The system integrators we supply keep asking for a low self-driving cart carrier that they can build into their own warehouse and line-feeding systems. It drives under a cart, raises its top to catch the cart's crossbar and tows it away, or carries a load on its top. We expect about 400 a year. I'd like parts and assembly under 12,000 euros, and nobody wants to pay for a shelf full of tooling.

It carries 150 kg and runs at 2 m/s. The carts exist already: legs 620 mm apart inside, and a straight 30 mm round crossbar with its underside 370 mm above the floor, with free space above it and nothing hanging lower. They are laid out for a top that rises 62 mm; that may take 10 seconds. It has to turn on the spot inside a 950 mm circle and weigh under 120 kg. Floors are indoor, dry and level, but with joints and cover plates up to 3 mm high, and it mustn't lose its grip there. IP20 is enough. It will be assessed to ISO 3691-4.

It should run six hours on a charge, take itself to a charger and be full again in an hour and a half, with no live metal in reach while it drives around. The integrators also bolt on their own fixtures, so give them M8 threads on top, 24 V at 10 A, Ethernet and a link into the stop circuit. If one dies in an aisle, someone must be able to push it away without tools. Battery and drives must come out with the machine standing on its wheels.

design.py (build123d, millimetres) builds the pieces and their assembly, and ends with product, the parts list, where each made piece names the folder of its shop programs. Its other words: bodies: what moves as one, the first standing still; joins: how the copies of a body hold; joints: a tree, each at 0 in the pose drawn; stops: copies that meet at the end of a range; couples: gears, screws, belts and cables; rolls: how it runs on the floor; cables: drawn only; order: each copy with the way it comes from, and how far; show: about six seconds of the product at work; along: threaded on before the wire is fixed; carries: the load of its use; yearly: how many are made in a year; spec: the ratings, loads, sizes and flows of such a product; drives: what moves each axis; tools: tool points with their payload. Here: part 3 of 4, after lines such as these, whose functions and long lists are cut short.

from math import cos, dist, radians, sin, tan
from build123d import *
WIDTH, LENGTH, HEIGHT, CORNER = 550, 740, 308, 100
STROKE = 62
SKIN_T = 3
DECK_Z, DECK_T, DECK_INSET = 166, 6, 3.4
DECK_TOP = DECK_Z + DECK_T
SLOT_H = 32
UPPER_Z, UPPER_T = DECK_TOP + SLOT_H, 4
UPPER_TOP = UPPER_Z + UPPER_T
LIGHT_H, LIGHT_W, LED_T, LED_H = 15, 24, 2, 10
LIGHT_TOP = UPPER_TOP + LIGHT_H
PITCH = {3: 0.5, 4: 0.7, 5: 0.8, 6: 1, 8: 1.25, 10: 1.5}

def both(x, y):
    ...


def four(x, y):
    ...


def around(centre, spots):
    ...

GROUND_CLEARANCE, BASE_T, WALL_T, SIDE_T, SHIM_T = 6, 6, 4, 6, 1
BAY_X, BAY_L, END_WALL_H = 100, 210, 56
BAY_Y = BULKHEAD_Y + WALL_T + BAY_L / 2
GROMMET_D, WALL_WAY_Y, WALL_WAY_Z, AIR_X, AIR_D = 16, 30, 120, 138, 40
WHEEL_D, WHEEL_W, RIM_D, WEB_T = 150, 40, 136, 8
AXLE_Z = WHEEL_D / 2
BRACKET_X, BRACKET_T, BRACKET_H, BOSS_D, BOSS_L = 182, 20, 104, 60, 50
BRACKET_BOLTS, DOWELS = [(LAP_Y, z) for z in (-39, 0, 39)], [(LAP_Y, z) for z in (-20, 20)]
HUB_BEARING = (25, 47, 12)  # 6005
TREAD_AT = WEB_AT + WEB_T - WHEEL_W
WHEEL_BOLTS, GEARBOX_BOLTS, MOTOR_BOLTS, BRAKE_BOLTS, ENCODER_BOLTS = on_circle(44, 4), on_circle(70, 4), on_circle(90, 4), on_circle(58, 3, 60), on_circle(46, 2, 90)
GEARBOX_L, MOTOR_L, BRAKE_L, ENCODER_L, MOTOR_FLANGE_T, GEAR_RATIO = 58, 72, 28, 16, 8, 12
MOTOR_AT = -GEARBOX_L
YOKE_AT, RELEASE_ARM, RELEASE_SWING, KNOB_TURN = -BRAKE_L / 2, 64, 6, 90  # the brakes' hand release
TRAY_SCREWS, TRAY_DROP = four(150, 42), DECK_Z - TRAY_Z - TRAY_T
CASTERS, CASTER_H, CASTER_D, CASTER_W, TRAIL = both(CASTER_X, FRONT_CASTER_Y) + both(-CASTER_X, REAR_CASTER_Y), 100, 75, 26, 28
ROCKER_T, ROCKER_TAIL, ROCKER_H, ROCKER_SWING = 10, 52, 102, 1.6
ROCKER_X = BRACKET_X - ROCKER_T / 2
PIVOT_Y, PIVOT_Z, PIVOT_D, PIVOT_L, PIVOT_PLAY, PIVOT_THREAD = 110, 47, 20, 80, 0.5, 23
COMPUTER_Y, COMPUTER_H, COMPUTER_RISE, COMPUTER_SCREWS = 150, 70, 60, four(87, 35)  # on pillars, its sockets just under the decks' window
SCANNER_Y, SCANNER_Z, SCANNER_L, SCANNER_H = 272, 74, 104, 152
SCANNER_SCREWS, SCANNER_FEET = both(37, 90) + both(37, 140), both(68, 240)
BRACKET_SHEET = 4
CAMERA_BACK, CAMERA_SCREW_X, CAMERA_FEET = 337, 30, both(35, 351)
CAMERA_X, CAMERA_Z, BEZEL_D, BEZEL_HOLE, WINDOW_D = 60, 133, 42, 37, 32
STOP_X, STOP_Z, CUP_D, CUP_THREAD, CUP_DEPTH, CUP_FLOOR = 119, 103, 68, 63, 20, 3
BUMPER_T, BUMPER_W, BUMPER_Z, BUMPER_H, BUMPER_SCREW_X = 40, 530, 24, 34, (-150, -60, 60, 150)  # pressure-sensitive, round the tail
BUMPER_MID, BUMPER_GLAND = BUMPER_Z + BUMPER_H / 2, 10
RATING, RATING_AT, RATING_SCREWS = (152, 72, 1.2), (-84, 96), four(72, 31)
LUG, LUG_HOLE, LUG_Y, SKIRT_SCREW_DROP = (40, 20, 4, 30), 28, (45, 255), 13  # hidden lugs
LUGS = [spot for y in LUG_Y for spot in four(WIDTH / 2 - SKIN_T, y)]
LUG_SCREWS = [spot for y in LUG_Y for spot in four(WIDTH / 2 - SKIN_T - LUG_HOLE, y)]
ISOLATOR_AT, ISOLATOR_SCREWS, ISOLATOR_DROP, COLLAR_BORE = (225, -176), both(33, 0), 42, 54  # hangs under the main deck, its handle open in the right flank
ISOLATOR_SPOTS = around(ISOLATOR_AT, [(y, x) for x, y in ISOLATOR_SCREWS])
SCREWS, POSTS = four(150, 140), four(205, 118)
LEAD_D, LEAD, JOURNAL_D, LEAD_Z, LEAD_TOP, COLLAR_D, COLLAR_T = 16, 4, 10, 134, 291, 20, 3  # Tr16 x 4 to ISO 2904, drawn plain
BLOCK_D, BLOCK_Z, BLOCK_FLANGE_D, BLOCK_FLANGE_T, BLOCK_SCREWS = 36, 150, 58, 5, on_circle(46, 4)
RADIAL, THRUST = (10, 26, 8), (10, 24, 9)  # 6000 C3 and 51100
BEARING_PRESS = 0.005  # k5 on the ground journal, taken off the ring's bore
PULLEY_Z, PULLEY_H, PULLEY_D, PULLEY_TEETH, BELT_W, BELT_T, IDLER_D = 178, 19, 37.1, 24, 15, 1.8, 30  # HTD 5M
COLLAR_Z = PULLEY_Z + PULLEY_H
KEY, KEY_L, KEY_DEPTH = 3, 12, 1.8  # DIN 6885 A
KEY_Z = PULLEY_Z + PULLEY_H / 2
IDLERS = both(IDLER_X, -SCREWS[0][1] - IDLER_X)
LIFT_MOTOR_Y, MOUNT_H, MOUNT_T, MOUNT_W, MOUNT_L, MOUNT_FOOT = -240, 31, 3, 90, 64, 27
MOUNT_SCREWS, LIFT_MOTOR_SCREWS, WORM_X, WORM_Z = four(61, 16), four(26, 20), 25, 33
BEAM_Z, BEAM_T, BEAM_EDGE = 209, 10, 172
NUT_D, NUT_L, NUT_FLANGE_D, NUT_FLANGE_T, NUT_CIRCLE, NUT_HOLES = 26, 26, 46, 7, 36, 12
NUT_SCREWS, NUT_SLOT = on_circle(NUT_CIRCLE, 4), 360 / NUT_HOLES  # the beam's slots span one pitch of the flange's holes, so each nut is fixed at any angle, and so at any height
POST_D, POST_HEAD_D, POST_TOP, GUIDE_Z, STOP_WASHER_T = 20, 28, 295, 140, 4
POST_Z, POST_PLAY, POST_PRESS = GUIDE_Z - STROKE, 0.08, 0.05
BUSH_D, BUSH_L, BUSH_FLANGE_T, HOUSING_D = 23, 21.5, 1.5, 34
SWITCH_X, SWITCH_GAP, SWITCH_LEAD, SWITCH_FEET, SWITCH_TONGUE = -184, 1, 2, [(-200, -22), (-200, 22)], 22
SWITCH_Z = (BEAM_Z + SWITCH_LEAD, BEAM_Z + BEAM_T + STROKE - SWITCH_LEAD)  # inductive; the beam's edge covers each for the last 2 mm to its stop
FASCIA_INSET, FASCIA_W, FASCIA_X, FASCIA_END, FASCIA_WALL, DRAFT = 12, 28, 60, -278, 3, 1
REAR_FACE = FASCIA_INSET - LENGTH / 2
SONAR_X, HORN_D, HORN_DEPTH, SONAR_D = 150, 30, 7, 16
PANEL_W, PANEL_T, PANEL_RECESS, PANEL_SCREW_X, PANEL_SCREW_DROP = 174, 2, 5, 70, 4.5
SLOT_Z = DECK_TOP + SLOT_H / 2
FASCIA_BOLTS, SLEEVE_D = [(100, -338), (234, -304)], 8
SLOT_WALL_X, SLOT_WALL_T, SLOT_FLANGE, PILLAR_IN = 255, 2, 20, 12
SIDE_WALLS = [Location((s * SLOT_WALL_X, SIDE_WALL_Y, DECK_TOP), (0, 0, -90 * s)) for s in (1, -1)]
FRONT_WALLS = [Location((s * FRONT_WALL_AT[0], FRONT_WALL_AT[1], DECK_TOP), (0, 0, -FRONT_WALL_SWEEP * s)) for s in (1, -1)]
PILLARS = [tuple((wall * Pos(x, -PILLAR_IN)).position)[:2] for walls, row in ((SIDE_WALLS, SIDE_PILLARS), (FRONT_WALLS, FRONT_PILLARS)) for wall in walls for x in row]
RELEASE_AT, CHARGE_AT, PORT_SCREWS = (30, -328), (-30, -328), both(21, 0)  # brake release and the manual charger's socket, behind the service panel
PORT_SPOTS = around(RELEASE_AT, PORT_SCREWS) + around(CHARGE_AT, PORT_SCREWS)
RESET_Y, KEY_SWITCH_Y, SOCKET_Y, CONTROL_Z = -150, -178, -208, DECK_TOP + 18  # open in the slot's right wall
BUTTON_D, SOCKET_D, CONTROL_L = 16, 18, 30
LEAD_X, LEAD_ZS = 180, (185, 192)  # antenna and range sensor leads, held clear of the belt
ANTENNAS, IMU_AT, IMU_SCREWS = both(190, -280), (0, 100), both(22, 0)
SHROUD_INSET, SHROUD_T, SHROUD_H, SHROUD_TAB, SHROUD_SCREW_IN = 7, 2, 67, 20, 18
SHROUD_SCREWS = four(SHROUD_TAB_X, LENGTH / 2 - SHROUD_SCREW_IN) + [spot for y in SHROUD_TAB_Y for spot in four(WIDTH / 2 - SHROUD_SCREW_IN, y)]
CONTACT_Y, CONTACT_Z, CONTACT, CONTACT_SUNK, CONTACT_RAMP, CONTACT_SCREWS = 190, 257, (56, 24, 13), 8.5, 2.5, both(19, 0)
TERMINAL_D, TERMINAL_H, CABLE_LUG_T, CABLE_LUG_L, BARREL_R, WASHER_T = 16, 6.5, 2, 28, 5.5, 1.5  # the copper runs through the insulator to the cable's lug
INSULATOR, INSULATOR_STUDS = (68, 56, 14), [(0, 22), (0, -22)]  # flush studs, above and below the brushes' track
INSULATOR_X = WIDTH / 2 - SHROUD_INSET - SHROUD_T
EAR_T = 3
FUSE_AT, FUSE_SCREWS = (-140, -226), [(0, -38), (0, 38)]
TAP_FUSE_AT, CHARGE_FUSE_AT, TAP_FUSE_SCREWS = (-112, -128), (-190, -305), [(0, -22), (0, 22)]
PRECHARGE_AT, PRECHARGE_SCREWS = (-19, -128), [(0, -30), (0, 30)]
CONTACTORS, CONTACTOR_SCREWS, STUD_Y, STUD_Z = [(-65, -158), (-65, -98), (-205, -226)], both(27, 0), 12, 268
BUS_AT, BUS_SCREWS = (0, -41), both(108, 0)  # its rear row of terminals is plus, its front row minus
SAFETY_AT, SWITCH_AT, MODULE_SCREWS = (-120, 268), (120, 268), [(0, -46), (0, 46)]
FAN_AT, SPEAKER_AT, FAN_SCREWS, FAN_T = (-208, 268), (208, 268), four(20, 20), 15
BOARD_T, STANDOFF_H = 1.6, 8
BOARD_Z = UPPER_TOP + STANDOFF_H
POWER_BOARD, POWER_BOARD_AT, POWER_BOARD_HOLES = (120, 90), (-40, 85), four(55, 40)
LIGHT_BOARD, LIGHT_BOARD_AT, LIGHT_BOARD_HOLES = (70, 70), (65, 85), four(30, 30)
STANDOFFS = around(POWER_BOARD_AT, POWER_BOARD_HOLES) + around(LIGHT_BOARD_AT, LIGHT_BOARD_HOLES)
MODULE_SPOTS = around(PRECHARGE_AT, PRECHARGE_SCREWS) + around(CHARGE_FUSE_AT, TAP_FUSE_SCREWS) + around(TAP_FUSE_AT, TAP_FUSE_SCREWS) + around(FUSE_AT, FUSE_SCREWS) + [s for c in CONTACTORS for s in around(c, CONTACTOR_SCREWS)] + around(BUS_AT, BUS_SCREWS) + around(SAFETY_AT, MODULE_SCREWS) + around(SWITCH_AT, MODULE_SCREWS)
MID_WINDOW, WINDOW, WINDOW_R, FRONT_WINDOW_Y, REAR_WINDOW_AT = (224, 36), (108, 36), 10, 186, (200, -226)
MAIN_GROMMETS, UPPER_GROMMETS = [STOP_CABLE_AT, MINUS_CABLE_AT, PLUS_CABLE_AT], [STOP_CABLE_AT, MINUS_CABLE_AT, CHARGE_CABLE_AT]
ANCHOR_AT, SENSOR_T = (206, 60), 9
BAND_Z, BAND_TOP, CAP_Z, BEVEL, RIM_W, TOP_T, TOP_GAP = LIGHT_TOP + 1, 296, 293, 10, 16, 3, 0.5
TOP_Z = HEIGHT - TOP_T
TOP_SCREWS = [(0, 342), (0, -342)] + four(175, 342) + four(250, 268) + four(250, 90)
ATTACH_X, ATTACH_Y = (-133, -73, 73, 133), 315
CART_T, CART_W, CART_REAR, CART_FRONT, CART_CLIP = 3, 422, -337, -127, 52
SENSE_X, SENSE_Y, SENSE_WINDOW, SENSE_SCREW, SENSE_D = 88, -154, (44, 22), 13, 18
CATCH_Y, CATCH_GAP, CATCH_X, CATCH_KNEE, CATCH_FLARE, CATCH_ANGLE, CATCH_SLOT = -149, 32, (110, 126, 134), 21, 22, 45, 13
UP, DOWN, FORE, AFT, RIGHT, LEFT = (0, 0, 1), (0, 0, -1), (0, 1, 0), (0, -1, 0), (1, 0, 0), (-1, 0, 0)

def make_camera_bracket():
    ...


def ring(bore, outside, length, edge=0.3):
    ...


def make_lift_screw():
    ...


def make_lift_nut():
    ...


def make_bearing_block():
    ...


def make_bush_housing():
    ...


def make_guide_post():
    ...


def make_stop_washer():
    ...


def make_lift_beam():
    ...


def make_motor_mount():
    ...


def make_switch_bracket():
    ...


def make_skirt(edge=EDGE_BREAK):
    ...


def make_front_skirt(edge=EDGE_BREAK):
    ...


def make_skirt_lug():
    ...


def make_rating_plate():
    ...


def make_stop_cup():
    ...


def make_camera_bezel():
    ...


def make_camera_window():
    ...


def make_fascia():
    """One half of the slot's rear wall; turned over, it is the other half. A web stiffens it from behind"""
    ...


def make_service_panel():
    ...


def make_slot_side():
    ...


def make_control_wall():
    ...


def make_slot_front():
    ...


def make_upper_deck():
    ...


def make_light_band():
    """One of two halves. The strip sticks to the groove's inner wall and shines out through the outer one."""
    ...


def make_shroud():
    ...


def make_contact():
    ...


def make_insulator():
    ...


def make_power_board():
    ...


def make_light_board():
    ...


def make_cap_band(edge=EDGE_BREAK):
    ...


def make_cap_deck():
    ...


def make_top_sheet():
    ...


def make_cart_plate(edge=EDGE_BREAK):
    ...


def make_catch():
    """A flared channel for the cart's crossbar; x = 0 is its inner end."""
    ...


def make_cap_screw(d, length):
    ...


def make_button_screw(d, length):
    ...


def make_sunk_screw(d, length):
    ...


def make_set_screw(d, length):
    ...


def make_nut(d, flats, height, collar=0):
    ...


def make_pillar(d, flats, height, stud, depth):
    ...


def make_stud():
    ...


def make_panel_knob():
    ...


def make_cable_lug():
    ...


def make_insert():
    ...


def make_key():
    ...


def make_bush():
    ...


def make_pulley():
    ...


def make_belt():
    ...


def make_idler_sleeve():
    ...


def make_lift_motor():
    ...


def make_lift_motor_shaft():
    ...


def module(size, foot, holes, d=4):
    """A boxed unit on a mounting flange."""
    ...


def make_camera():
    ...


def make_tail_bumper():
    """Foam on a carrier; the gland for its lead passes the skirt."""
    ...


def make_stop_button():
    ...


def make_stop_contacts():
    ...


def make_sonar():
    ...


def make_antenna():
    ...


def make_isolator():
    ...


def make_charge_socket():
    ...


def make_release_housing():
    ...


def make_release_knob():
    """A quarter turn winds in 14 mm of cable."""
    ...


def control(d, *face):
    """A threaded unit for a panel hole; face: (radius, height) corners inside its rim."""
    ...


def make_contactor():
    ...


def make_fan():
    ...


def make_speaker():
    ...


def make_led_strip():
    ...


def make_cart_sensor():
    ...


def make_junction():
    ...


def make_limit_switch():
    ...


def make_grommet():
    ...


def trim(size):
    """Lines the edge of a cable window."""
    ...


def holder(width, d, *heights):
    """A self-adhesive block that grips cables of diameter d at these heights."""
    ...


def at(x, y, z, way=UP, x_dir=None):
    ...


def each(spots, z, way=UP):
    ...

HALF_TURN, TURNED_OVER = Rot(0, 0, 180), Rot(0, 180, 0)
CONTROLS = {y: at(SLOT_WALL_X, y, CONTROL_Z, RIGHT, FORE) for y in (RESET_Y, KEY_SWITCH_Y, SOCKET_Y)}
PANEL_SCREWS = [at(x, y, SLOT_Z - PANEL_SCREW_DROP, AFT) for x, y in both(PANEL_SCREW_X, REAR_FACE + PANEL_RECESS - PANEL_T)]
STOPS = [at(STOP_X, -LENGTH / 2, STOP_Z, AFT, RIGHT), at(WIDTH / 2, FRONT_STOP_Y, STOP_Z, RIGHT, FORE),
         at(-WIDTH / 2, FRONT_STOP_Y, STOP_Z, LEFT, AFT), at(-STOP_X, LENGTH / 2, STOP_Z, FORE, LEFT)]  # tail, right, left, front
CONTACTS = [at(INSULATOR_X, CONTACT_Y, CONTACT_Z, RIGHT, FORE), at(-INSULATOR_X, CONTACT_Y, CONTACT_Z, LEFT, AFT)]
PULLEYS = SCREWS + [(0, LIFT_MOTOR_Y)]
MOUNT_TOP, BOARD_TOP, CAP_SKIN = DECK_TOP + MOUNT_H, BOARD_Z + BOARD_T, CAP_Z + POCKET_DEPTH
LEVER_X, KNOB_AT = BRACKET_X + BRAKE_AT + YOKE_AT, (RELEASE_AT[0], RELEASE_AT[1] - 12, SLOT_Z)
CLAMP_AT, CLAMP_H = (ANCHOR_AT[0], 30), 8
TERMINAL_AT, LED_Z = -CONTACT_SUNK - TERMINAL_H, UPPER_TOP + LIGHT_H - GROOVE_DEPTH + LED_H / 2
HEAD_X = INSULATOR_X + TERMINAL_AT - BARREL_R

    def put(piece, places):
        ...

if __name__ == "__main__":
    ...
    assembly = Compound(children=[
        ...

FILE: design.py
        *put(make_grommet(), [at(BAY_X + SIDE_T, BAY_Y - WALL_WAY_Y, WALL_WAY_Z, RIGHT), *each(MAIN_GROMMETS, DECK_TOP), *each(UPPER_GROMMETS, UPPER_TOP)]),  # Grommet
        *put(trim(WINDOW), [Pos(0, FRONT_WINDOW_Y, DECK_TOP), Pos(0, FRONT_WINDOW_Y, UPPER_TOP), Location((*REAR_WINDOW_AT, UPPER_TOP), (0, 0, 90))]),  # Window trim
        *put(trim(MID_WINDOW), [Pos(0, 0, DECK_TOP), Pos(0, 0, UPPER_TOP)]),  # Long trim
        Pos(0, CAMERA_BACK, DECK_Z) * make_camera_bracket(),  # Camera bracket-1
        at(0, CAMERA_BACK, CAMERA_Z, FORE, LEFT) * make_camera(),  # Camera-1
        *put(make_cap_screw(4, 10), [at(x, CAMERA_BACK - BRACKET_SHEET, z, AFT) for x, z in both(CAMERA_SCREW_X, CAMERA_Z)]),  # Camera screw
        *put(make_sunk_screw(4, 12), each(CAMERA_FEET, DECK_TOP)),  # Camera foot screw
        Pos(0, 0, 0) * make_skirt(),  # Skirt-1
        Pos(0, 0, 0) * make_front_skirt(),  # Front skirt-1
        *put(make_skirt_lug(), [at(x, y, DECK_Z, DOWN, LEFT if x > 0 else RIGHT) for x, y in LUGS]),  # Skirt lug
        *put(ring(5.3, 10, 1, 0), each(LUG_SCREWS, DECK_Z - LUG[2], DOWN)),  # Lug washer
        *put(make_button_screw(5, 10), each(LUG_SCREWS, DECK_Z - LUG[2] - 1, DOWN)),  # Lug screw
        *put(make_sunk_screw(4, 8), [at(x, y, DECK_Z - SKIRT_SCREW_DROP, RIGHT if x > 0 else LEFT) for v in LUG_Y for x, y in four(WIDTH / 2, v)]),  # Skirt screw
        at(RATING_AT[0], -LENGTH / 2, RATING_AT[1], AFT, RIGHT) * make_rating_plate(),  # Rating plate-1
        *put(make_button_screw(3, 5), [at(x, -LENGTH / 2 - RATING[2], z, AFT) for x, z in around(RATING_AT, RATING_SCREWS)]),  # Rating screw
        Pos(0, 0, BUMPER_Z) * make_tail_bumper(),  # Tail bumper-1
        *put(make_button_screw(4, 10), [at(x, SKIN_T - LENGTH / 2, BUMPER_MID, FORE) for x in BUMPER_SCREW_X]),  # Bumper screw
        *put(make_stop_cup(), STOPS),  # Stop cup
        *put(make_nut(CUP_THREAD, 75, 8), [stop * at(0, 0, -SKIN_T, DOWN, RIGHT) for stop in STOPS]),  # Cup nut
        *put(make_stop_button(), [stop * Pos(0, 0, -CUP_DEPTH) for stop in STOPS]),  # Stop button
        *put(make_stop_contacts(), [stop * Pos(0, 0, -CUP_DEPTH - CUP_FLOOR) for stop in STOPS]),  # Stop contacts
        *put(make_camera_bezel(), [at(x, LENGTH / 2, z, FORE) for x, z in both(CAMERA_X, CAMERA_Z)]),  # Camera bezel
        *put(make_camera_window(), [at(x, LENGTH / 2 - SKIN_T, z, FORE) for x, z in both(CAMERA_X, CAMERA_Z)]),  # Camera window
        *put(make_bearing_block(), each(SCREWS, DECK_TOP)),  # Bearing block
        *put(make_sunk_screw(4, 12), each([s for c in SCREWS for s in around(c, BLOCK_SCREWS)], DECK_TOP + BLOCK_FLANGE_T)),  # Block screw
        *put(ring(15.7, RADIAL[1], RADIAL[2], 0), each(SCREWS, BLOCK_Z) + each(SCREWS, BLOCK_Z + RADIAL[2])),  # Screw bearing outer
        *put(ring(RADIAL[0] - BEARING_PRESS, 15.1, RADIAL[2], 0), each(SCREWS, BLOCK_Z) + each(SCREWS, BLOCK_Z + RADIAL[2])),  # Screw bearing inner
        *put(ring(THRUST[0] + 1, THRUST[1], THRUST[2] / 2, 0), each(SCREWS, PULLEY_Z - THRUST[2])),  # Thrust bearing seat
        *put(ring(THRUST[0], THRUST[1], THRUST[2] / 2, 0), each(SCREWS, PULLEY_Z - THRUST[2] / 2)),  # Thrust bearing race
        *put(make_lift_screw(), each(SCREWS, 0)),  # Lift screw
        *put(make_key(), [at(x + JOURNAL_D / 2 - KEY_DEPTH, y, KEY_Z, RIGHT, UP) for x, y in PULLEYS]),  # Key
        *put(make_pulley(), each(PULLEYS, PULLEY_Z)),  # Pulley
        *put(make_nut(10, 16, 8.4, 3), each(SCREWS, BLOCK_Z, DOWN)),  # Screw lock nut
        *put(make_bush_housing(), each(POSTS, DECK_TOP)),  # Bush housing
        *put(make_bush(), each(POSTS, BEAM_Z - BUSH_FLANGE_T) + each(POSTS, GUIDE_Z + BUSH_FLANGE_T, DOWN)),  # Bush
        *put(make_cap_screw(4, 12), each([s for c in POSTS for s in around(c, BLOCK_SCREWS)], DECK_TOP + BLOCK_FLANGE_T)),  # Housing screw
        *put(make_idler_sleeve(), each(IDLERS, DECK_TOP)),  # Idler sleeve
        *put(ring(12.1, IDLER_D, PULLEY_H - 2, 0), each(IDLERS, PULLEY_Z + 1)),  # Idler roller
        *put(make_button_screw(6, 40), each(IDLERS, COLLAR_Z)),  # Idler bolt
        *put(make_nut(6, 10, 5.2, 1.8), each(IDLERS, DECK_Z, DOWN)),  # Idler nut
        Pos(0, LIFT_MOTOR_Y, DECK_TOP) * make_motor_mount(),  # Motor mount-1
        Pos(0, LIFT_MOTOR_Y, MOUNT_TOP) * make_lift_motor(),  # Lift motor-1
        Pos(0, LIFT_MOTOR_Y, MOUNT_TOP) * make_lift_motor_shaft(),  # Lift motor shaft-1
        *put(make_button_screw(5, 10), each(around((0, LIFT_MOTOR_Y), LIFT_MOTOR_SCREWS), MOUNT_TOP - MOUNT_T, DOWN)),  # Lift motor screw
        Pos(0, LIFT_MOTOR_Y, PULLEY_Z - 1) * ring(4.3, 12, 1, 0),  # Pulley washer-1
        at(0, LIFT_MOTOR_Y, PULLEY_Z - 1, DOWN) * make_button_screw(4, 10),  # Pulley screw-1
        *put(make_cap_screw(5, 10), each(around((0, LIFT_MOTOR_Y), MOUNT_SCREWS), DECK_TOP + MOUNT_T)),  # Mount screw
        Pos(0, 0, KEY_Z) * make_belt(),  # Belt-1
        *put(make_lift_nut(), each(SCREWS, BEAM_Z)),  # Lift nut
        *put(make_lift_beam(), [Pos(0, 0, BEAM_Z), Pos(0, 0, BEAM_Z) * HALF_TURN]),  # Lift beam
        *put(make_cap_screw(4, 16), each([s for c in SCREWS for s in around(c, NUT_SCREWS)], BEAM_Z + BEAM_T)),  # Nut screw
        *put(make_guide_post(), each(POSTS, BEAM_Z)),  # Guide post
        *put(make_stop_washer(), each(POSTS, POST_Z - STOP_WASHER_T)),  # Stop washer
        *put(make_cap_screw(8, 16), each(POSTS, POST_Z - STOP_WASHER_T, DOWN)),  # Stop screw
        Pos(*IMU_AT, DECK_TOP) * module((32, 32, 16), (54, 32), IMU_SCREWS),  # Inertial sensor-1
        *put(make_cap_screw(4, 8), each(around(IMU_AT, IMU_SCREWS), DECK_TOP + EAR_T)),  # Inertial sensor screw
        Pos(*CHARGE_AT, DECK_TOP) * make_charge_socket(),  # Charge socket-1
        Pos(*RELEASE_AT, DECK_TOP) * make_release_housing(),  # Release housing-1
        at(*KNOB_AT, AFT, RIGHT) * make_release_knob(),  # Release knob-1
        *put(make_cap_screw(4, 8), each(PORT_SPOTS, DECK_TOP + EAR_T)),  # Port screw
        *put(holder(10, 3, *[z - DECK_TOP for z in LEAD_ZS]), [Pos(x, y, DECK_TOP) for x, y in four(LEAD_X, 60)]),  # Lead holder
        *put(make_antenna(), each(ANTENNAS, DECK_TOP)),  # Antenna
        SIDE_WALLS[1] * make_slot_side(),  # Slot side-1
        SIDE_WALLS[0] * make_control_wall(),  # Control wall-1
        CONTROLS[RESET_Y] * control(BUTTON_D, (6.5, 2), (6.5, 4), (0, 4)),  # Reset button-1
        CONTROLS[KEY_SWITCH_Y] * control(BUTTON_D, (2, 2), (2, -12), (0, -12)),  # Key switch-1
        CONTROLS[SOCKET_Y] * control(SOCKET_D, (7, 2), (7, -14), (0, -14)),  # Attachment socket-1
        *put(make_nut(BUTTON_D, 19, 3), [CONTROLS[y] * at(0, 0, -SLOT_WALL_T, DOWN, RIGHT) for y in (RESET_Y, KEY_SWITCH_Y)]),  # Button nut
        CONTROLS[SOCKET_Y] * at(0, 0, -SLOT_WALL_T, DOWN, RIGHT) * make_nut(SOCKET_D, 22, 3),  # Socket nut-1
        *put(make_slot_front(), FRONT_WALLS),  # Slot front
        *put(make_pillar(6, 10, SLOT_H - SLOT_WALL_T, 8, 12), each(PILLARS, DECK_TOP + SLOT_WALL_T)),  # Pillar
        *put(make_fascia(), [Pos(0, 0, SLOT_Z), Pos(0, 0, SLOT_Z) * TURNED_OVER]),  # Fascia
        *put(make_sonar(), [at(x, y, SLOT_Z, AFT) for x, y in both(SONAR_X, REAR_FACE + FASCIA_W)]),  # Range sensor
        *put(make_insert(), [at(x, y, SLOT_Z - PANEL_SCREW_DROP, AFT) for x, y in both(PANEL_SCREW_X, REAR_FACE + PANEL_RECESS + 0.2)]),  # Panel insert
        at(0, REAR_FACE + PANEL_RECESS, SLOT_Z, AFT, RIGHT) * make_service_panel(),  # Service panel-1
        *put(make_cap_screw(5, 10), PANEL_SCREWS),  # Panel screw
        *put(make_panel_knob(), [place * Pos(0, 0, 0.3) for place in PANEL_SCREWS]),  # Panel knob
        Pos(0, 0, UPPER_Z) * make_upper_deck(),  # Upper deck-1
        *put(make_button_screw(6, 12), each(PILLARS, UPPER_TOP)),  # Pillar screw
        *put(ring(5.3, SLEEVE_D, SLOT_H, 0), each([s for bolt in FASCIA_BOLTS for s in both(*bolt)], DECK_TOP)),  # Fascia sleeve
        *put(make_cap_screw(5, 45), each([s for bolt in FASCIA_BOLTS for s in both(*bolt)], UPPER_TOP)),  # Fascia bolt
        *put(make_light_band(), [Pos(0, 0, UPPER_TOP), Pos(0, 0, UPPER_TOP) * HALF_TURN]),  # Light band
        *put(make_led_strip(), [Pos(0, 0, LED_Z - LED_H / 2), Pos(0, 0, LED_Z - LED_H / 2) * HALF_TURN]),  # LED strip
        Pos(0, 0, LIGHT_TOP) * make_shroud(),  # Shroud-1
        *put(make_button_screw(3, 20), each(SHROUD_SCREWS, LIGHT_TOP + SHROUD_T)),  # Shroud screw
        *put(make_insulator(), CONTACTS),  # Insulator
        *put(make_contact(), [c * Pos(0, 0, -CONTACT_SUNK) for c in CONTACTS]),  # Charging contact
        *put(make_sunk_screw(4, 12), [c * at(x, y, -INSULATOR[2], DOWN) for c in CONTACTS for x, y in CONTACT_SCREWS]),  # Contact screw
        *put(make_cable_lug(), [at(s * (INSULATOR_X + TERMINAL_AT), CONTACT_Y, CONTACT_Z, (-s, 0, 0), AFT) for s in (1, -1)]),  # Cable lug
        *put(ring(6.4, 14, WASHER_T, 0), [c * at(0, 0, TERMINAL_AT - CABLE_LUG_T, DOWN) for c in CONTACTS]),  # Contact washer
        *put(make_cap_screw(6, 12), [c * at(0, 0, TERMINAL_AT - CABLE_LUG_T - WASHER_T, DOWN) for c in CONTACTS]),  # Contact bolt
        *put(make_stud(), [c * at(x, y, SHROUD_T, DOWN) for c in CONTACTS for x, y in INSULATOR_STUDS]),  # Insulator stud
        *put(make_nut(4, 7, 3.2, 1.8), [c * at(x, y, -INSULATOR[2], DOWN) for c in CONTACTS for x, y in INSULATOR_STUDS]),  # Insulator nut
        at(*ISOLATOR_AT, DECK_Z, DOWN, AFT) * make_isolator(),  # Isolator-1
        *put(make_cap_screw(4, 8), each(ISOLATOR_SPOTS, DECK_Z - EAR_T, DOWN)),  # Isolator screw
        Pos(*TAP_FUSE_AT, UPPER_TOP) * module((16, 34, 20), (16, 54), TAP_FUSE_SCREWS),  # Control fuse-1
        Pos(*CHARGE_FUSE_AT, UPPER_TOP) * module((16, 34, 20), (16, 54), TAP_FUSE_SCREWS),  # Charge fuse-1
        Pos(*PRECHARGE_AT, UPPER_TOP) * module((20, 50, 25), (20, 70), PRECHARGE_SCREWS),  # Precharge unit-1
        Pos(*FUSE_AT, UPPER_TOP) * module((28, 64, 25), (28, 86), FUSE_SCREWS),  # Main fuse-1

        *put(make_contactor(), each(CONTACTORS, UPPER_TOP)),  # Contactor
        Pos(*BUS_AT, UPPER_TOP) * module((204, 32, 25), (226, 32), BUS_SCREWS),  # Bus block-1
        Pos(*SAFETY_AT, UPPER_TOP) * module((90, 80, 42), (90, 102), MODULE_SCREWS),  # Safety controller-1
        Pos(*SWITCH_AT, UPPER_TOP) * module((70, 80, 28), (70, 102), MODULE_SCREWS),  # Ethernet switch-1
        *put(make_cap_screw(4, 8), each(MODULE_SPOTS, UPPER_TOP + EAR_T)),  # Module screw
        Pos(*FAN_AT, UPPER_TOP) * make_fan(),  # Fan-1
        *put(make_cap_screw(4, 20), each(around(FAN_AT, FAN_SCREWS), UPPER_TOP + FAN_T)),  # Fan screw
        Pos(*SPEAKER_AT, UPPER_TOP) * make_speaker(),  # Speaker-1
        *put(make_cap_screw(4, 8), each(around(SPEAKER_AT, FAN_SCREWS), UPPER_TOP + EAR_T)),  # Speaker screw
        *put(make_pillar(3, 5.5, STANDOFF_H, 5, 6), each(STANDOFFS, UPPER_TOP)),  # Standoff
        Pos(*POWER_BOARD_AT, BOARD_Z) * make_power_board(),  # Power board-1
        Pos(*LIGHT_BOARD_AT, BOARD_Z) * make_light_board(),  # Light board-1
        *put(make_cap_screw(3, 6), each(STANDOFFS, BOARD_TOP)),  # Board screw
        Pos(SWITCH_X, 0, UPPER_TOP) * make_switch_bracket(),  # Switch bracket-1
        *put(make_cap_screw(4, 8), each(SWITCH_FEET, UPPER_TOP + 2)),  # Switch bracket screw
        *put(make_limit_switch(), [at(-BEAM_EDGE - SWITCH_GAP, 0, z, RIGHT) for z in SWITCH_Z]),  # Limit switch
        *put(make_nut(8, 13, 4), [at(x, 0, z, way, FORE) for z in SWITCH_Z for x, way in ((SWITCH_X, RIGHT), (SWITCH_X - 2, LEFT))]),  # Switch nut
        Pos(*CLAMP_AT, UPPER_TOP) * holder(16, 4, CLAMP_H),  # Cable clamp-1
        *put(holder(16, 9, INSULATOR_X - HEAD_X), [at(s * INSULATOR_X, y, CONTACT_Z, (-s, 0, 0), DOWN) for s in (1, -1) for y in (-110, 30)]),  # Charging cable holder
        Pos(0, 0, CAP_Z) * make_cap_deck(),  # Cap deck-1
        Pos(0, 0, BAND_Z) * make_cap_band(),  # Cap band-1
        *put(make_sunk_screw(8, 25), each(POSTS, TOP_Z)),  # Post screw
        *put(make_cart_sensor(), each(both(SENSE_X, SENSE_Y), CAP_SKIN)),  # Cart sensor
        Pos(*ANCHOR_AT, CAP_SKIN) * make_junction(),  # Sensor junction-1
        *put(make_cap_screw(3, 12), each([s for c in both(SENSE_X, SENSE_Y) + [ANCHOR_AT] for s in around(c, both(SENSE_SCREW, 0))], CAP_SKIN - SENSOR_T, DOWN)),  # Sensor screw
        Pos(0, 0, TOP_Z) * make_top_sheet(),  # Top sheet-1
        *put(make_sunk_screw(4, 12), each(TOP_SCREWS, HEIGHT)),  # Top screw
        *put(make_set_screw(8, 12), [at(x, ATTACH_Y, HEIGHT - 0.3) for x in ATTACH_X]),  # Thread plug
        Pos(0, 0, HEIGHT) * make_cart_plate(),  # Cart plate-1
        *put(make_catch(), [Location((s * CATCH_X[0], CATCH_Y, HEIGHT + CART_T), (0, 0, 90 - 90 * s)) for s in (1, -1)]),  # Catch
        *put(make_button_screw(8, 16), [at(x, -ATTACH_Y, HEIGHT + CART_T) for x in ATTACH_X]),  # Cart plate screw
    ])


# ---------------------------------------------------------------- product


def copies(name, *numbers):
    """Names of copies: all of a count, or those numbered."""
    return [f"{name}-{k}" for k in (range(1, numbers[0] + 1) if len(numbers) == 1 else numbers)]


def share(k, name, count=1):
    """The k-th set of so many copies."""
    return [f"{name}-{n}" for n in range(count * (k - 1) + 1, count * k + 1)]


def made(name, material, finish, *threads):
    return {name: {"folder": name.lower().replace(" ", "_"), "material": material, "finish": finish, **({"threads": list(threads)} if threads else {})}}


def unit(name, what, finish, grams, *threads, **more):
    return {name: {"bought": what, "finish": finish, "grams": grams, **({"threads": list(threads)} if threads else {}), **more}}


def thread(d, start, end, x=0, y=0, male=False, pitch=None):
    return {"male": male, "d": d, "pitch": pitch or PITCH[d], "from": [x, y, start], "to": [x, y, end]}


def step(names, way=UP, travel=60):
    return {"put": [names] if isinstance(names, str) else names, "from": list(way), "travel": travel}


def group(name, *steps):
    return {"group": name, "steps": list(steps)}


def cable(d, finish, *corners, body="frame", start=None, end=None):
    """A cable along straight runs between the corners, with bends of three diameters' radius or more; its first bend moves with the body start, its last point with end."""
    points = [Vector(c) for c in corners]
    through = [[body, list(points[0]), list((points[1] - points[0]).normalized())]]
    for before, corner, after in zip(points, points[1:], points[2:]):
        a, b = (corner - before).normalized(), (after - corner).normalized()
        back = 3.1 * d * tan(radians(a.get_angle(b)) / 2)
        through += [[body, list(corner - a * back), list(a)], [body, list(corner + b * back), list(b)]]
    through.append([end or body, list(points[-1]), list((points[-1] - points[-2]).normalized())])
    for point in through[:3] if start else []:
        point[0] = start
    return {"d": d, "finish": finish, "through": [p for p, q in zip(through, through[1:]) if dist(p[1], q[1]) > 1] + through[-1:]}


STEEL, ALLOY, SHEET, STAINLESS = "mild steel S235", "aluminium 6061-T6", "aluminium 5052-H32", "stainless steel 304"
BLACK, BRUSHED = "#1c1c1e paint", "aluminium"
PLANETARY = "planetary gearbox 12:1, two stages, 40 N m, keyed shaft 14"
SERVO = "brushless servo motor 24 V 400 W, 80 frame, 1.27 N m, 3.2 peak, 3000 rpm, 3300 at 26.4 V, Hall sensors"
BRAKE = "spring-applied brake 24 V 11 W, 2 N m, with hand release"
ENCODER = "two-channel safety encoder 24 V, 1024 lines, hollow shaft 8, with a second output for the drive"
CASTER = "swivel plate castor 75 x 26, polyurethane, 100 kg"
WORM = "worm gear motor 24 V 150 W, 30:1, 150 rpm, 5.7 N m, self-locking, with multi-turn absolute encoder"
BUSH = "flanged polymer plain bush 20 x 23 x 21.5"
IDLER = "belt idler roller 30 x 17 on ball bearings, bore 6"
TRIM = "push-on rubber edge trim, cut to length"
RELEASE = "quarter-turn control for a Bowden cable, with two detents and a switch 24 V"
STOP = "emergency stop button 22 mm, twist to release"
# Every screw without a lock nut is set with medium threadlocker, but for those in plastics, the thumb screws and the electric terminals
SCREW_SIZES = {
    "Pivot screw": "ISO7380 M10x25", "Rocker stop": "ISO4762 M10x20", "Lug screw": "ISO7380 M5x10", "Lug washer": "ISO7089 M5", "Isolator screw": "ISO4762 M4x8", "Insulator stud": "STUD M4x25", "Insulator nut": "ISO10511 M4",
    "Bracket bolt": "ISO7380 M8x30", "Wheel bolt": "ISO4762 M6x16", "Gearbox screw": "ISO4762 M5x30", "Motor screw": "ISO4762 M5x16", "Brake screw": "ISO4762 M4x35", "Encoder screw": "ISO4762 M3x8",
    "Caster bolt": "ISO7380 M8x20", "Caster nut": "ISO7040 M8", "Strap screw": "ISO7380 M4x10", "Gate screw": "ISO7380 M5x10", "Computer screw": "ISO4762 M5x10", "Scanner screw": "ISO4762 M5x12", "Scanner foot screw": "ISO4762 M6x10",
    "Tray screw": "ISO4762 M5x12", "Driver screw": "ISO4762 M4x8", "Camera screw": "ISO4762 M4x10", "Block screw": "ISO10642 M4x12", "Screw lock nut": "ISO7040 M10",
    "Housing screw": "ISO4762 M4x12", "Idler bolt": "ISO7380 M6x40", "Idler nut": "ISO7040 M6", "Lift motor screw": "ISO7380 M5x10", "Pulley screw": "ISO7380 M4x10", "Mount screw": "ISO4762 M5x10",
    "Nut screw": "ISO4762 M4x16", "Stop screw": "ISO4762 M8x16", "Inertial sensor screw": "ISO4762 M4x8", "Panel insert": "INSERT M5x8", "Pillar screw": "ISO7380 M6x12",
    "Fascia bolt": "ISO4762 M5x45", "Shroud screw": "ISO7380 M3x20", "Contact bolt": "ISO4762 M6x12", "Contact screw": "ISO10642 M4x12", "Module screw": "ISO4762 M4x8", "Port screw": "ISO4762 M4x8", "Fan screw": "ISO4762 M4x20",
    "Speaker screw": "ISO4762 M4x8", "Bumper screw": "ISO7380 M4x10", "Board screw": "ISO4762 M3x6", "Switch bracket screw": "ISO4762 M4x8", "Switch nut": "ISO4035 M8x1", "Post screw": "ISO10642 M8x25", "Sensor screw": "ISO4762 M3x12",
    "Dowel": "ISO2338 6x16", "Wheel bearing outer": "BEARING 6005", "Wheel bearing inner": "BEARING 6005", "Screw bearing outer": "BEARING 6000", "Screw bearing inner": "BEARING 6000"}
BRIGHT_SCREWS = {"Skirt screw": "ISO10642 M4x8", "Rating screw": "ISO7380 M3x5", "Panel screw": "ISO4762 M5x10", "Thread plug": "ISO4026 M8x12", "Cart plate screw": "ISO7380 M8x16"}
BLACK_SCREWS = {"Deck screw": "ISO10642 M6x12", "Camera foot screw": "ISO10642 M4x12", "Top screw": "ISO10642 M4x12"}

PIECES = {
    **made("Base plate", STEEL, BLACK), **made("Bulkhead", STEEL, BLACK), **made("End wall", STEEL, BLACK), **made("Side wall", STEEL, BLACK), **made("Caster bracket", STEEL, BLACK),
    **made("Battery gate", STEEL, "zinc steel"), **made("Caster shim", STAINLESS, "stainless steel"), **made("Pivot lug", STEEL, BLACK),
    **made("Battery strap", STEEL, "zinc steel"), **made("Battery pad", "foam", "black rubber"), **made("Drive tray", SHEET, BRUSHED), **made("Scanner bracket", SHEET, BRUSHED), **made("Camera bracket", SHEET, BRUSHED),
    **made("Main deck", SHEET, BLACK), **made("Drive bracket", ALLOY, BRUSHED), **made("Spindle", "alloy steel 42CrMo4", "blackened steel"),
    **made("Outer spacer", "free-cutting steel 11SMnPb30", "blackened steel"), **made("Inner spacer", "free-cutting steel 11SMnPb30", "blackened steel"),
    **made("Wheel hub", ALLOY, BRUSHED), **made("Tread", "TPU", "#3a3a3c rubber"),
    **made("Lift screw", "steel C45", "steel", thread(LEAD_D, COLLAR_Z + COLLAR_T + 6, LEAD_TOP, male=True, pitch=LEAD)),
    **made("Lift nut", "phosphor bronze", "bronze", thread(LEAD_D, -NUT_FLANGE_T, NUT_L - NUT_FLANGE_T, pitch=LEAD)),
    **made("Bearing block", ALLOY, BRUSHED), **made("Bush housing", ALLOY, BRUSHED), **made("Guide post", "steel C45", "chrome"), **made("Stop washer", STEEL, "zinc steel"),
    **made("Lift beam", STEEL, "zinc steel"), **made("Motor mount", STEEL, "zinc steel"), **made("Switch bracket", SHEET, BRUSHED),
    **made("Skirt", SHEET, BRUSHED), **made("Skirt lug", STEEL, "zinc steel"), **made("Rating plate", SHEET, BLACK), **made("Stop cup", "acetal (POM)", "#e8c413 plastic"),
    **made("Camera bezel", ALLOY, BRUSHED), **made("Camera window", "acrylic", "#26282c plastic"), **made("Fascia", "ABS", "#1c1c1e plastic"), **made("Service panel", SHEET, BLACK),
    **made("Slot side", SHEET, BLACK), **made("Slot front", SHEET, BLACK), **made("Upper deck", SHEET, BLACK), **made("Light band", "acrylic", "#e4e7ea plastic"), **made("Shroud", SHEET, BLACK),
    **made("Charging contact", "copper", "nickel"), **made("Insulator", "acetal (POM)", "black plastic"), **made("Power board", "FR4", "green"), **made("Light board", "FR4", "green"),
    **made("Cap deck", ALLOY, BRUSHED), **made("Cap band", SHEET, BRUSHED), **made("Top sheet", SHEET, "#2a2a2b paint"), **made("Cart plate", STAINLESS, "stainless steel"), **made("Catch", STAINLESS, "stainless steel"),
    **made("Rocker", STEEL, BLACK), **made("Rocker hub", STEEL, BLACK), **made("Rocker shelf", STEEL, BLACK), **made("Pivot axle", "hardened shaft steel", "steel"),
    **made("Front skirt", SHEET, BRUSHED), **made("Control wall", SHEET, BLACK),
    **{name: {"bought": size} for name, size in SCREW_SIZES.items()},
    **{name: {"bought": size, "finish": "stainless steel"} for name, size in BRIGHT_SCREWS.items()},
    **{name: {"bought": size, "finish": "blackened steel"} for name, size in BLACK_SCREWS.items()},
    **unit("Spindle nut", "self-locking shaft nut KM5, M25 x 1.5", "steel", 28, thread(HUB_BEARING[0], 0, 7, pitch=1.5)),
    **unit("Gearbox", PLANETARY, "#8d9096 paint", 850, *[thread(5, 0, -10, x, y) for x, y in GEARBOX_BOLTS], *[thread(5, -GEARBOX_L, 10 - GEARBOX_L, x, y) for x, y in MOTOR_BOLTS]),
    **unit("Gearbox output", PLANETARY, "steel", 280), **unit("Gearbox input", PLANETARY, "steel", 220),
    **unit("Drive motor", SERVO, "black paint", 1650, *[thread(4, -MOTOR_L, 10 - MOTOR_L, x, y) for x, y in BRAKE_BOLTS]), **unit("Drive rotor", SERVO, "steel", 550),
    **unit("Brake", BRAKE, "zinc steel", 520, *[thread(3, -BRAKE_L, 8 - BRAKE_L, x, y) for x, y in ENCODER_BOLTS]), **unit("Brake disc", BRAKE, "steel", 45), **unit("Brake lever", BRAKE, "zinc steel", 40),
    **unit("Encoder", ENCODER, "black plastic", 35), **unit("Encoder disc", ENCODER, "steel", 6),
    **unit("Caster plate", CASTER, "zinc steel", 230), **unit("Caster fork", CASTER, "zinc steel", 300), **unit("Caster wheel", CASTER, "#3a3a3c plastic", 330),
    **unit("Battery", "LiFePO4 battery pack 26.4 V 40 Ah, with protection, thermistor, main switch input and CAN management board", "#35507a paint", 12500),
    **unit("Computer", "fanless computer 24 V 45 W, with Wi-Fi, Ethernet, CAN, USB, sensor inputs and a 3 W audio output", "#4a4d52 paint", 1900),
    **unit("Scanner", "safety laser scanner 24 V 8 W, 270 degrees", "black plastic", 1200, *[{"male": False, "d": 5, "pitch": PITCH[5], "from": [x, -SCANNER_L / 2, z - SCANNER_Z], "to": [x, 10 - SCANNER_L / 2, z - SCANNER_Z]} for x, z in SCANNER_SCREWS]),
    **unit("Camera", "stereo 3D camera, base 120, 90 degrees, USB 5 V 2 W", "black plastic", 170, *[thread(4, 0, 8, x, y) for x, y in both(CAMERA_SCREW_X, 0)]),
    **unit("Motor driver", "servo drive 24 V, 25 A rated, 60 A peak, with logic supply input, CAN, safe torque off and brake output", "#2f5d8a paint", 350),
    **unit("Cup nut", "polyamide lock nut M63 x 1.5", "black plastic", 12, thread(CUP_THREAD, 0, 8, pitch=1.5)),
    **unit("Stop button", STOP, "#b3141e plastic", 25, thread(22, 0, -16, male=True, pitch=1.5)),
    **unit("Stop contacts", "contact block for the stop button, two NC contacts 24 V 3 A, on a ring nut", "black plastic", 30, thread(22, 0, -15, pitch=1.5)),
    **unit("Tail bumper", "pressure-sensitive foam bumper 40 deep, 24 travel, cut to the tail's shape, on an aluminium carrier with M4 threads, two NC contact chains 24 V", "black rubber", 600,
           *[{"male": False, "d": 4, "pitch": PITCH[4], "from": [x, -LENGTH / 2, BUMPER_H / 2], "to": [x, -LENGTH / 2 - 10, BUMPER_H / 2]} for x in BUMPER_SCREW_X]),
    **unit("Thrust bearing seat", "thrust ball bearing 51100", "steel", 10), **unit("Thrust bearing race", "thrust ball bearing 51100", "steel", 10),
    **unit("Key", "parallel key DIN 6885 A 3 x 3 x 12", "steel", 1), **unit("Pulley", "timing pulley HTD 5M, 24 teeth, for a 15 belt, keyed bore 10", BRUSHED, 55),
    **unit("Belt", "endless timing belt HTD 1450-5M, 15 wide", "black rubber", 90, material="rubber"),
    **unit("Bush", BUSH, "#6b6e66 plastic", 4, material="PA6"), **unit("Pivot bush", BUSH, "#6b6e66 plastic", 4, material="PA6"),
    **unit("Idler sleeve", IDLER, "steel", 25), **unit("Idler roller", IDLER, BRUSHED, 40), **unit("Pulley washer", "washer ISO 7093 M4", "zinc steel", 1),
    **unit("Lift motor", WORM, "#55585e paint", 2000, *[thread(5, 0, 11, x, y) for x, y in LIFT_MOTOR_SCREWS]),
    **unit("Lift motor shaft", WORM, "steel", 220, thread(4, PULLEY_Z + 0.2 - MOUNT_TOP, PULLEY_Z + 10.2 - MOUNT_TOP)),
    **unit("Inertial sensor", "six-axis inertial sensor, USB 5 V", "#b5471f paint", 40), **unit("Antenna", "self-adhesive puck antenna 2.4 and 5 GHz", "black plastic", 25),
    **unit("Pillar", "hexagon pillar M6 x 30, male and female", "zinc steel", 19, thread(6, 0, -8, male=True), thread(6, SLOT_H - SLOT_WALL_T, SLOT_H - SLOT_WALL_T - 12)),
    **unit("Computer pillar", "hexagon pillar M5 x 60, male and female", "zinc steel", 25, thread(5, 0, -6, male=True), thread(5, COMPUTER_RISE, COMPUTER_RISE - 10)),
    **unit("Tray pillar", "hexagon pillar M5 x 40, male and female", "zinc steel", 17, thread(5, 0, -6, male=True), thread(5, TRAY_DROP, TRAY_DROP - 10)),
    **unit("Standoff", "hexagon standoff M3 x 8, male and female", "brass", 2, thread(3, 0, -5, male=True), thread(3, STANDOFF_H, STANDOFF_H - 6)),
    **unit("Range sensor", "ultrasonic time-of-flight sensor 16 mm, 24 V", "#2a2a2b plastic", 15),
    **unit("LED strip", "flexible self-adhesive addressable LED strip 12 V 10 W", "white plastic", 40),
    **unit("Isolator", "battery isolator switch 48 V 100 A, lockable, with guard collar", "#b3141e plastic", 260),
    **unit("Attachment socket", "push-pull hybrid panel socket 24 V 12 A with Ethernet and stop circuit, M18 x 1", "nickel", 45, thread(SOCKET_D, 0, -CONTROL_L, male=True, pitch=1)),
    **unit("Key switch", "panel key switch 24 V 1 A, M16 x 1", "black plastic", 25, thread(BUTTON_D, 0, -CONTROL_L, male=True, pitch=1)),
    **unit("Reset button", "lit push button 24 V, M16 x 1", "black plastic", 15, thread(BUTTON_D, 0, -CONTROL_L, male=True, pitch=1)),
    **unit("Button nut", "panel nut M16 x 1", "nickel", 3, thread(BUTTON_D, 0, 3, pitch=1)), **unit("Socket nut", "panel nut M18 x 1", "nickel", 4, thread(SOCKET_D, 0, 3, pitch=1)),
    **unit("Release housing", RELEASE, "black plastic", 60), **unit("Release knob", RELEASE, "#b3141e plastic", 15), **unit("Panel knob", "press-on knurled thumb cap for an M5 socket screw", "black plastic", 1),
    **unit("Charge socket", "two-pole keyed charging socket 29 V 30 A, finger-safe", "black plastic", 45),
    **unit("Control fuse", "blade fuse 25 A 58 V in a covered holder", "black plastic", 20), **unit("Charge fuse", "blade fuse 35 A 58 V in a covered holder", "black plastic", 20), **unit("Precharge unit", "precharge unit 24 V: relay and 10 ohm 50 W resistor", "#4a4d52 paint", 70),
    **unit("Cable lug", "tinned copper tube lug 25 mm2, M6", "nickel", 11, material="copper"), **unit("Contact washer", "conical spring washer DIN 6796, M6", "steel", 1.5),
    **unit("Fascia sleeve", "spacer sleeve 8 x 5.3 x 32", "zinc steel", 7),
    **unit("Main fuse", "bolt-down fuse 100 A 58 V in a covered holder", "black plastic", 90), **unit("Contactor", "sealed DC contactor 100 A, coil 24 V 6 W, with mirror contact", "#d8d5cc plastic", 200),
    **unit("Bus block", "two-pole covered distribution block 150 A, with three fused ways of 40, 40 and 15 A", "black plastic", 330), **unit("Safety controller", "safety controller 24 V 4 W with speed monitor", "#e8c413 plastic", 350),
    **unit("Ethernet switch", "five-port Ethernet switch 12 V 3 W", "#4a4d52 paint", 220), **unit("Fan", "fan 50 x 50 x 15, 12 V 1.5 W", "black plastic", 28), **unit("Speaker", "loudspeaker 50 mm, 8 ohm 3 W", "black plastic", 55),
    **unit("Limit switch", "inductive limit switch M8 x 1, 24 V, 2 mm range", "nickel", 12, thread(8, 0, -32, male=True, pitch=1)), **unit("Cart sensor", "flanged inductive sensor 24 V for flush mounting in metal, face 18, 8 mm range", "#2a2a2b plastic", 20),
    **unit("Sensor junction", "Y junction for two sensor leads, 24 V", "black plastic", 15), **unit("Cable clamp", "self-adhesive cable clamp 4 mm", "black plastic", 2),
    **unit("Lead holder", "self-adhesive twin cable clip 3 mm", "black plastic", 3), **unit("Charging cable holder", "self-adhesive stand-off cable clip 9 mm", "black plastic", 5),
    **unit("Grommet", "push-in rubber grommet for a 16 hole", "black rubber", 1, material="rubber"),
    **unit("Window trim", TRIM, "black rubber", 6, material="rubber"), **unit("Long trim", TRIM, "black rubber", 11, material="rubber"),
}

SIDES, OUTWARD = {1: "right", 2: "left"}, {"right": 1, "left": -1}
ON_ROCKER = {"Rocker": 1, "Rocker hub": 1, "Rocker shelf": 1, "Pivot bush": 2, "Dowel": len(DOWELS), "Drive bracket": 1, "Bracket bolt": len(BRACKET_BOLTS), "Rocker stop": 2, "Wheel bearing outer": 2, "Outer spacer": 2,
             "Gearbox": 1, "Gearbox screw": 4, "Drive motor": 1, "Motor screw": 4, "Brake": 1, "Brake screw": 3, "Encoder": 1, "Encoder screw": 2, "Caster plate": 1, "Caster bolt": 4, "Caster nut": 4}
BODIES = {
    "frame": ["Base plate-1"],
    **{f"{side} rocker": [c for name, count in ON_ROCKER.items() for c in share(k, name, count)] for k, side in SIDES.items()},
    **{f"{side} lever": [f"Brake lever-{k}"] for k, side in SIDES.items()},
    "release": ["Release knob-1"],
    **{f"{side} wheel": [f"{n}-{k}" for n in ("Spindle", "Spindle nut", "Inner spacer", "Wheel hub", "Tread", "Gearbox output")] + copies("Wheel bearing inner", 2 * k - 1, 2 * k) + copies("Wheel bolt", *range(4 * k - 3, 4 * k + 1)) for k, side in SIDES.items()},
    **{f"{side} rotor": [f"{n}-{k}" for n in ("Drive rotor", "Gearbox input", "Brake disc", "Encoder disc")] for k, side in SIDES.items()},
    "cap": [c for n, count in {"Cap deck": 1, "Cap band": 1, "Top sheet": 1, "Top screw": len(TOP_SCREWS), "Thread plug": 4, "Cart plate": 1, "Catch": 2, "Cart plate screw": 4, "Post screw": 4, "Cart sensor": 2, "Sensor junction": 1,
                               "Sensor screw": 6, "Guide post": 4, "Stop washer": 4, "Stop screw": 4, "Lift beam": 2, "Lift nut": 4, "Nut screw": 16}.items() for c in copies(n, count)],
    **{f"screw {k}": [f"{n}-{k}" for n in ("Lift screw", "Key", "Pulley", "Screw lock nut", "Screw bearing inner", "Thrust bearing race")] + [f"Screw bearing inner-{k + 4}"] for k in range(1, 5)},
    "lift shaft": ["Lift motor shaft-1", "Key-5", "Pulley-5", "Pulley washer-1", "Pulley screw-1"],
    **{f"idler {k}": [f"Idler roller-{k}"] for k in (1, 2)},
    **{f"fork {k}": [f"Caster fork-{k}"] for k in range(1, 5)},
    **{f"caster {k}": [f"Caster wheel-{k}"] for k in range(1, 5)},
}


def hinge(name, point, axis, on="frame", **more):
    return {"name": name, "type": "hinge", "on": on, "moves": name, "at": list(point), "axis": list(axis), **more}


JOINTS = [
    *[hinge(f"{side} rocker", (s * ROCKER_X, PIVOT_Y, PIVOT_Z), RIGHT, range=[-ROCKER_SWING, ROCKER_SWING], holds_by="load") for side, s in OUTWARD.items()],  # the floor's humps and hollows move them
    *[hinge(f"{side} wheel", (s * (BRACKET_X + TREAD_AT + WHEEL_W / 2), 0, AXLE_Z), RIGHT, f"{side} rocker") for side, s in OUTWARD.items()],
    *[hinge(f"{side} rotor", (s * (BRACKET_X + MOTOR_AT), 0, AXLE_Z), RIGHT, f"{side} rocker") for side, s in OUTWARD.items()],
    *[hinge(f"{side} lever", (s * LEVER_X, 0, AXLE_Z), (0, 0, -s), f"{side} rocker", range=[0, RELEASE_SWING]) for side, s in OUTWARD.items()],
    hinge("release", KNOB_AT, FORE, range=[0, KNOB_TURN], holds_by=["Release knob-1", "Release housing-1"]),
    {"name": "lift", "type": "slide", "on": "frame", "moves": "cap", "at": [*POSTS[0], BEAM_Z], "axis": list(UP), "range": [0, STROKE]},
    *[hinge(f"screw {k}", (*spot, KEY_Z), UP) for k, spot in enumerate(SCREWS, 1)],
    hinge("lift shaft", (0, LIFT_MOTOR_Y, KEY_Z), UP),
    *[hinge(f"idler {k}", (*spot, KEY_Z), UP) for k, spot in enumerate(IDLERS, 1)],
    *[hinge(f"fork {k}", (*spot, CASTER_H), UP, f"{SIDES[k]} rocker" if k in SIDES else "frame") for k, spot in enumerate(CASTERS, 1)],
    *[hinge(f"caster {k}", (x, y - TRAIL, CASTER_D / 2), RIGHT, f"fork {k}") for k, (x, y) in enumerate(CASTERS, 1)],
]

# Power runs from the lift shaft through the one belt to all four screws, and from them to the cap; listed from the cap back
COUPLES = [
    *[{"follows": f"{side} rotor", "drive": f"{side} wheel", "ratio": GEAR_RATIO, "between": [f"Gearbox input-{k}", f"Gearbox output-{k}"], "unit": True} for k, side in SIDES.items()],
    {"follows": "right lever", "drive": "release", "ratio": RELEASE_SWING / KNOB_TURN, "cable": True},
    {"follows": "left lever", "drive": "right lever", "ratio": 1, "cable": True},
    *[{"follows": f"screw {k}", "drive": "lift", "ratio": -360 / LEAD, "between": [f"Lift screw-{k}", f"Lift nut-{k}"]} for k in range(1, 5)],
    {"follows": "lift shaft", "drive": "screw 1", "between": ["Pulley-5", "Pulley-1"], "belt": "Belt-1"},
    *[{"follows": f"idler {k}", "drive": "lift shaft", "between": [f"Idler roller-{k}", "Pulley-5"], "belt": "Belt-1", "crossed": True} for k in (1, 2)],  # they run on the back of an uncrossed belt
]

LINERS = {"Main deck-1": copies("Grommet", 2, 3, 4) + ["Window trim-1", "Long trim-1"], "Upper deck-1": copies("Grommet", 5, 6, 7) + copies("Window trim", 2, 3) + ["Long trim-2"]}
JOINS = [
    *[["Base plate-1", wall, "weld"] for wall in copies("Bulkhead", 2) + ["End wall-1"] + copies("Side wall", 4)],  # MIG fillets, stitched
    *[[f"Side wall-{k}", f"Bulkhead-{(k + 1) // 2}", "weld"] for k in range(1, 5)], *[[f"Side wall-{k}", "End wall-1", "weld"] for k in (1, 2)],
    *[[f"Side wall-{5 - k}", f"Caster bracket-{k}", "weld"] for k in SIDES], *[[wall, f"Pivot lug-{k}", "weld"] for k in SIDES for wall in ("Base plate-1", "Bulkhead-1")],  # each lug against a gauge bar in its axle's place
    *[[f"Rocker-{k}", f"{name}-{k}", "weld"] for k in SIDES for name in ("Rocker hub", "Rocker shelf")],
    ["Cap deck-1", "Cap band-1", "weld"], *[["Cart plate-1", catch, "weld"] for catch in copies("Catch", 2)],  # TIG
    *[[part, f"{seat}-{k}", "press"] for k in SIDES for name, seat in (("Dowel", "Rocker"), ("Pivot bush", "Rocker hub")) for part in share(k, name, 2)],
    *[[f"Tread-{k}", f"Wheel hub-{k}", "overmould"] for k in SIDES],
    *[[f"{disc}-{k}", f"Drive rotor-{k}", how] for k in SIDES for disc, how in (("Brake disc", "press"), ("Encoder disc", "glue"))],
    *[[f"Screw bearing {race}-{k + n}", f"{seat}-{k}", "press"] for race, seat in (("outer", "Bearing block"), ("inner", "Lift screw")) for k in range(1, 5) for n in (0, 4)],
    *[[f"Bush-{k + n}", f"Bush housing-{k}", "press"] for k in range(1, 5) for n in (0, 4)],
    *[[f"Guide post-{k}", f"Lift beam-{1 if k in (1, 4) else 2}", "press"] for k in range(1, 5)],
    *[[f"{a}-{k}", b.format(k), "glue"] for k in (1, 2) for a, b in (("Camera bezel", "Front skirt-1"), ("Camera window", "Camera bezel-{}"), ("Range sensor", "Fascia-{}"), ("Antenna", "Main deck-1"))],
    *[[f"Panel insert-{k}", f"Fascia-{k}", "press"] for k in (1, 2)],  # knurled, and set hot
    *[[f"LED strip-{k}", f"Light band-{k}", "glue"] for k in (1, 2)], *[[f"Panel knob-{k}", f"Panel screw-{k}", "press"] for k in (1, 2)], *[[stud, "Shroud-1", "press"] for stud in copies("Insulator stud", 4)],
    *[[clip, "Main deck-1", "glue"] for clip in copies("Lead holder", 4)], *[[clip, "Shroud-1", "glue"] for clip in copies("Charging cable holder", 4)],
    ["Battery pad-1", "Battery strap-1", "glue"], ["Battery pad-2", "Battery gate-1", "glue"], ["Cable clamp-1", "Upper deck-1", "glue"], ["Grommet-1", "Side wall-1", "press"],
    *[[liner, deck, "press"] for deck, liners in LINERS.items() for liner in liners],
]


def rocker(k):
    out, inward = (RIGHT, LEFT) if k == 1 else (LEFT, RIGHT)
    (inner_bush, outer_bush), (inner_screw, outer_screw) = share(k, "Pivot bush", 2), share(k, "Pivot screw", 2)
    return [
        group(f"rocker {k}", {"put": [f"Rocker-{k}"]}, step(f"Rocker hub-{k}", inward, 80), step(f"Rocker shelf-{k}", DOWN, 20),
              step(inner_bush, inward, 30), step(outer_bush, out, 30), step(f"Pivot axle-{k}", out, 130)),
        {"put": [f"@rocker {k}"], "path": [[0, 90, 0], [180 * out[0], 0, 0]]}, step(inner_screw, inward, 30), step(outer_screw, out, 30), step(share(k, "Dowel", 2), out, 20)]


def drive_unit(k):
    out, inward = (RIGHT, LEFT) if k == 1 else (LEFT, RIGHT)
    return [
        group(f"wheel {k}", {"put": [f"Wheel hub-{k}"]}, {"put": [f"Tread-{k}"], "in_place": "poured"}),  # injected round the primed hub
        # The brake's hub is pressed on at the bench, with the shaft's free drive end on the anvil
        group(f"motor {k}", {"put": [f"Drive motor-{k}", f"Drive rotor-{k}"]}, step([f"Brake-{k}", f"Brake disc-{k}", f"Brake lever-{k}"], inward), step(share(k, "Brake screw", 3), inward)),
        group(f"drive unit {k}", {"put": [f"Drive bracket-{k}"]},
              step([f"Wheel bearing outer-{2 * k}", f"Wheel bearing inner-{2 * k}"], inward), step([f"Outer spacer-{2 * k}", f"Inner spacer-{k}"], inward),
              step([f"Wheel bearing outer-{2 * k - 1}", f"Wheel bearing inner-{2 * k - 1}"], inward), step(f"Spindle-{k}", out, 70), step(f"Spindle nut-{k}", inward), step(f"Outer spacer-{2 * k - 1}", inward),
              step([f"Gearbox-{k}", f"Gearbox output-{k}", f"Gearbox input-{k}"], inward), step(share(k, "Gearbox screw", 4), out),
              step(f"@motor {k}", inward), step(share(k, "Motor screw", 4), inward), step([f"Encoder-{k}", f"Encoder disc-{k}"], inward), step(share(k, "Encoder screw", 2), inward)),
        step(f"@drive unit {k}", out, 270), step(share(k, "Bracket bolt", 3), out, 40), step(share(k, "Rocker stop", 2), AFT, 30), step(f"@wheel {k}", out), step(share(k, "Wheel bolt", 4), out)]


def lift_screw(k):
    return [
        group(f"lift screw {k}", {"put": [f"Lift screw-{k}"]}, step(f"Key-{k}", RIGHT, 20), step(f"Pulley-{k}", DOWN, 80)),
        step(f"Bearing block-{k}"), step(copies("Block screw", *range(4 * k - 3, 4 * k + 1))), *[step([f"Screw bearing outer-{n}", f"Screw bearing inner-{n}"], DOWN) for n in (k + 4, k)],
        step([f"Thrust bearing seat-{k}", f"Thrust bearing race-{k}"]), step(f"@lift screw {k}"), step(f"Screw lock nut-{k}", DOWN)]


def stop_button(k):
    out, inward = ((AFT, FORE), (RIGHT, LEFT), (LEFT, RIGHT), (FORE, AFT))[k - 1]
    return [step(f"Stop cup-{k}", out), step(f"Cup nut-{k}", inward), step(f"Stop button-{k}", out), step(f"Stop contacts-{k}", inward)]


def charging_contact(k):
    out, inward = (RIGHT, LEFT) if k == 1 else (LEFT, RIGHT)
    return [group(f"contact {k}", {"put": [f"Insulator-{k}"]}, step(f"Charging contact-{k}", out), step(share(k, "Contact screw", 2), inward), *[step(f"{name}-{k}", inward) for name in ("Cable lug", "Contact washer", "Contact bolt")]),
            step(share(k, "Insulator stud", 2), out, 30), step(f"@contact {k}", inward), step(share(k, "Insulator nut", 2), inward), step(share(k, "Charging cable holder", 2), inward)]


ORDER = [
    {"put": ["Base plate-1"]}, step(copies("Bulkhead", 2)), step(copies("Side wall", 4), UP, 170), step("End wall-1", UP, 170), step(copies("Pivot lug", 2), UP, 170),
    step("Caster bracket-1", RIGHT, 140), step("Caster bracket-2", LEFT, 140), step("Grommet-1", RIGHT, 20),
    *rocker(1), *rocker(2), *drive_unit(1), *drive_unit(2), step(copies("Caster shim", 2, 4), DOWN, 110), step(copies("Caster shim", 1, 3), DOWN, 110),
    *[step([f"Caster plate-{k}", f"Caster fork-{k}", f"Caster wheel-{k}"], DOWN, 110) for k in range(1, 5)], step(copies("Caster bolt", 16), DOWN, 30), step(copies("Caster nut", 16)),
    step(copies("Computer pillar", 4)), step("Computer-1", UP, 110), step(copies("Computer screw", 4)),
    group("scanner", {"put": ["Scanner bracket-1"]}, step("Scanner-1", FORE), step(copies("Scanner screw", 4), AFT)), step("@scanner", UP, 170), step(copies("Scanner foot screw", 2)),
    step("Battery-1", AFT, 230), group("strap", {"put": ["Battery strap-1"]}, step("Battery pad-1", DOWN)), step("@strap"), step(copies("Strap screw", 1, 2), RIGHT, 20), step(copies("Strap screw", 3, 4), LEFT, 20),
    group("gate", {"put": ["Battery gate-1"]}, step("Battery pad-2", FORE)), step("@gate", AFT), step(copies("Gate screw", 1, 2), RIGHT, 12), step(copies("Gate screw", 3, 4), LEFT, 12),
    group("drivers", {"put": ["Drive tray-1"]}, step(copies("Motor driver", 3)), step(copies("Driver screw", 6))),
    group("camera", {"put": ["Camera bracket-1"]}, step("Camera-1", FORE), step(copies("Camera screw", 2), AFT)),
    group("lift deck", {"put": ["Main deck-1"]}, step(LINERS["Main deck-1"]), step("@camera", DOWN), step(copies("Camera foot screw", 2)), *[s for k in range(1, 5) for s in lift_screw(k)],
          step(["Isolator-1", *copies("Tray pillar", 4), *copies("Skirt lug", len(LUGS))], DOWN), step(copies("Lug washer", len(LUGS)), DOWN), step(copies("Isolator screw", 2) + copies("Lug screw", len(LUGS)), DOWN), step("@drivers", DOWN), step(copies("Tray screw", 4), DOWN),
          step(copies("Bush housing", 4)), step(copies("Bush", 4)), step(copies("Bush", 5, 6, 7, 8), DOWN), step(copies("Housing screw", 16)),  # tightened on a gauge of the four posts
          *[step([f"Idler sleeve-{k}", f"Idler roller-{k}"]) for k in (1, 2)], step(copies("Idler bolt", 2)), step(copies("Idler nut", 2), DOWN)),
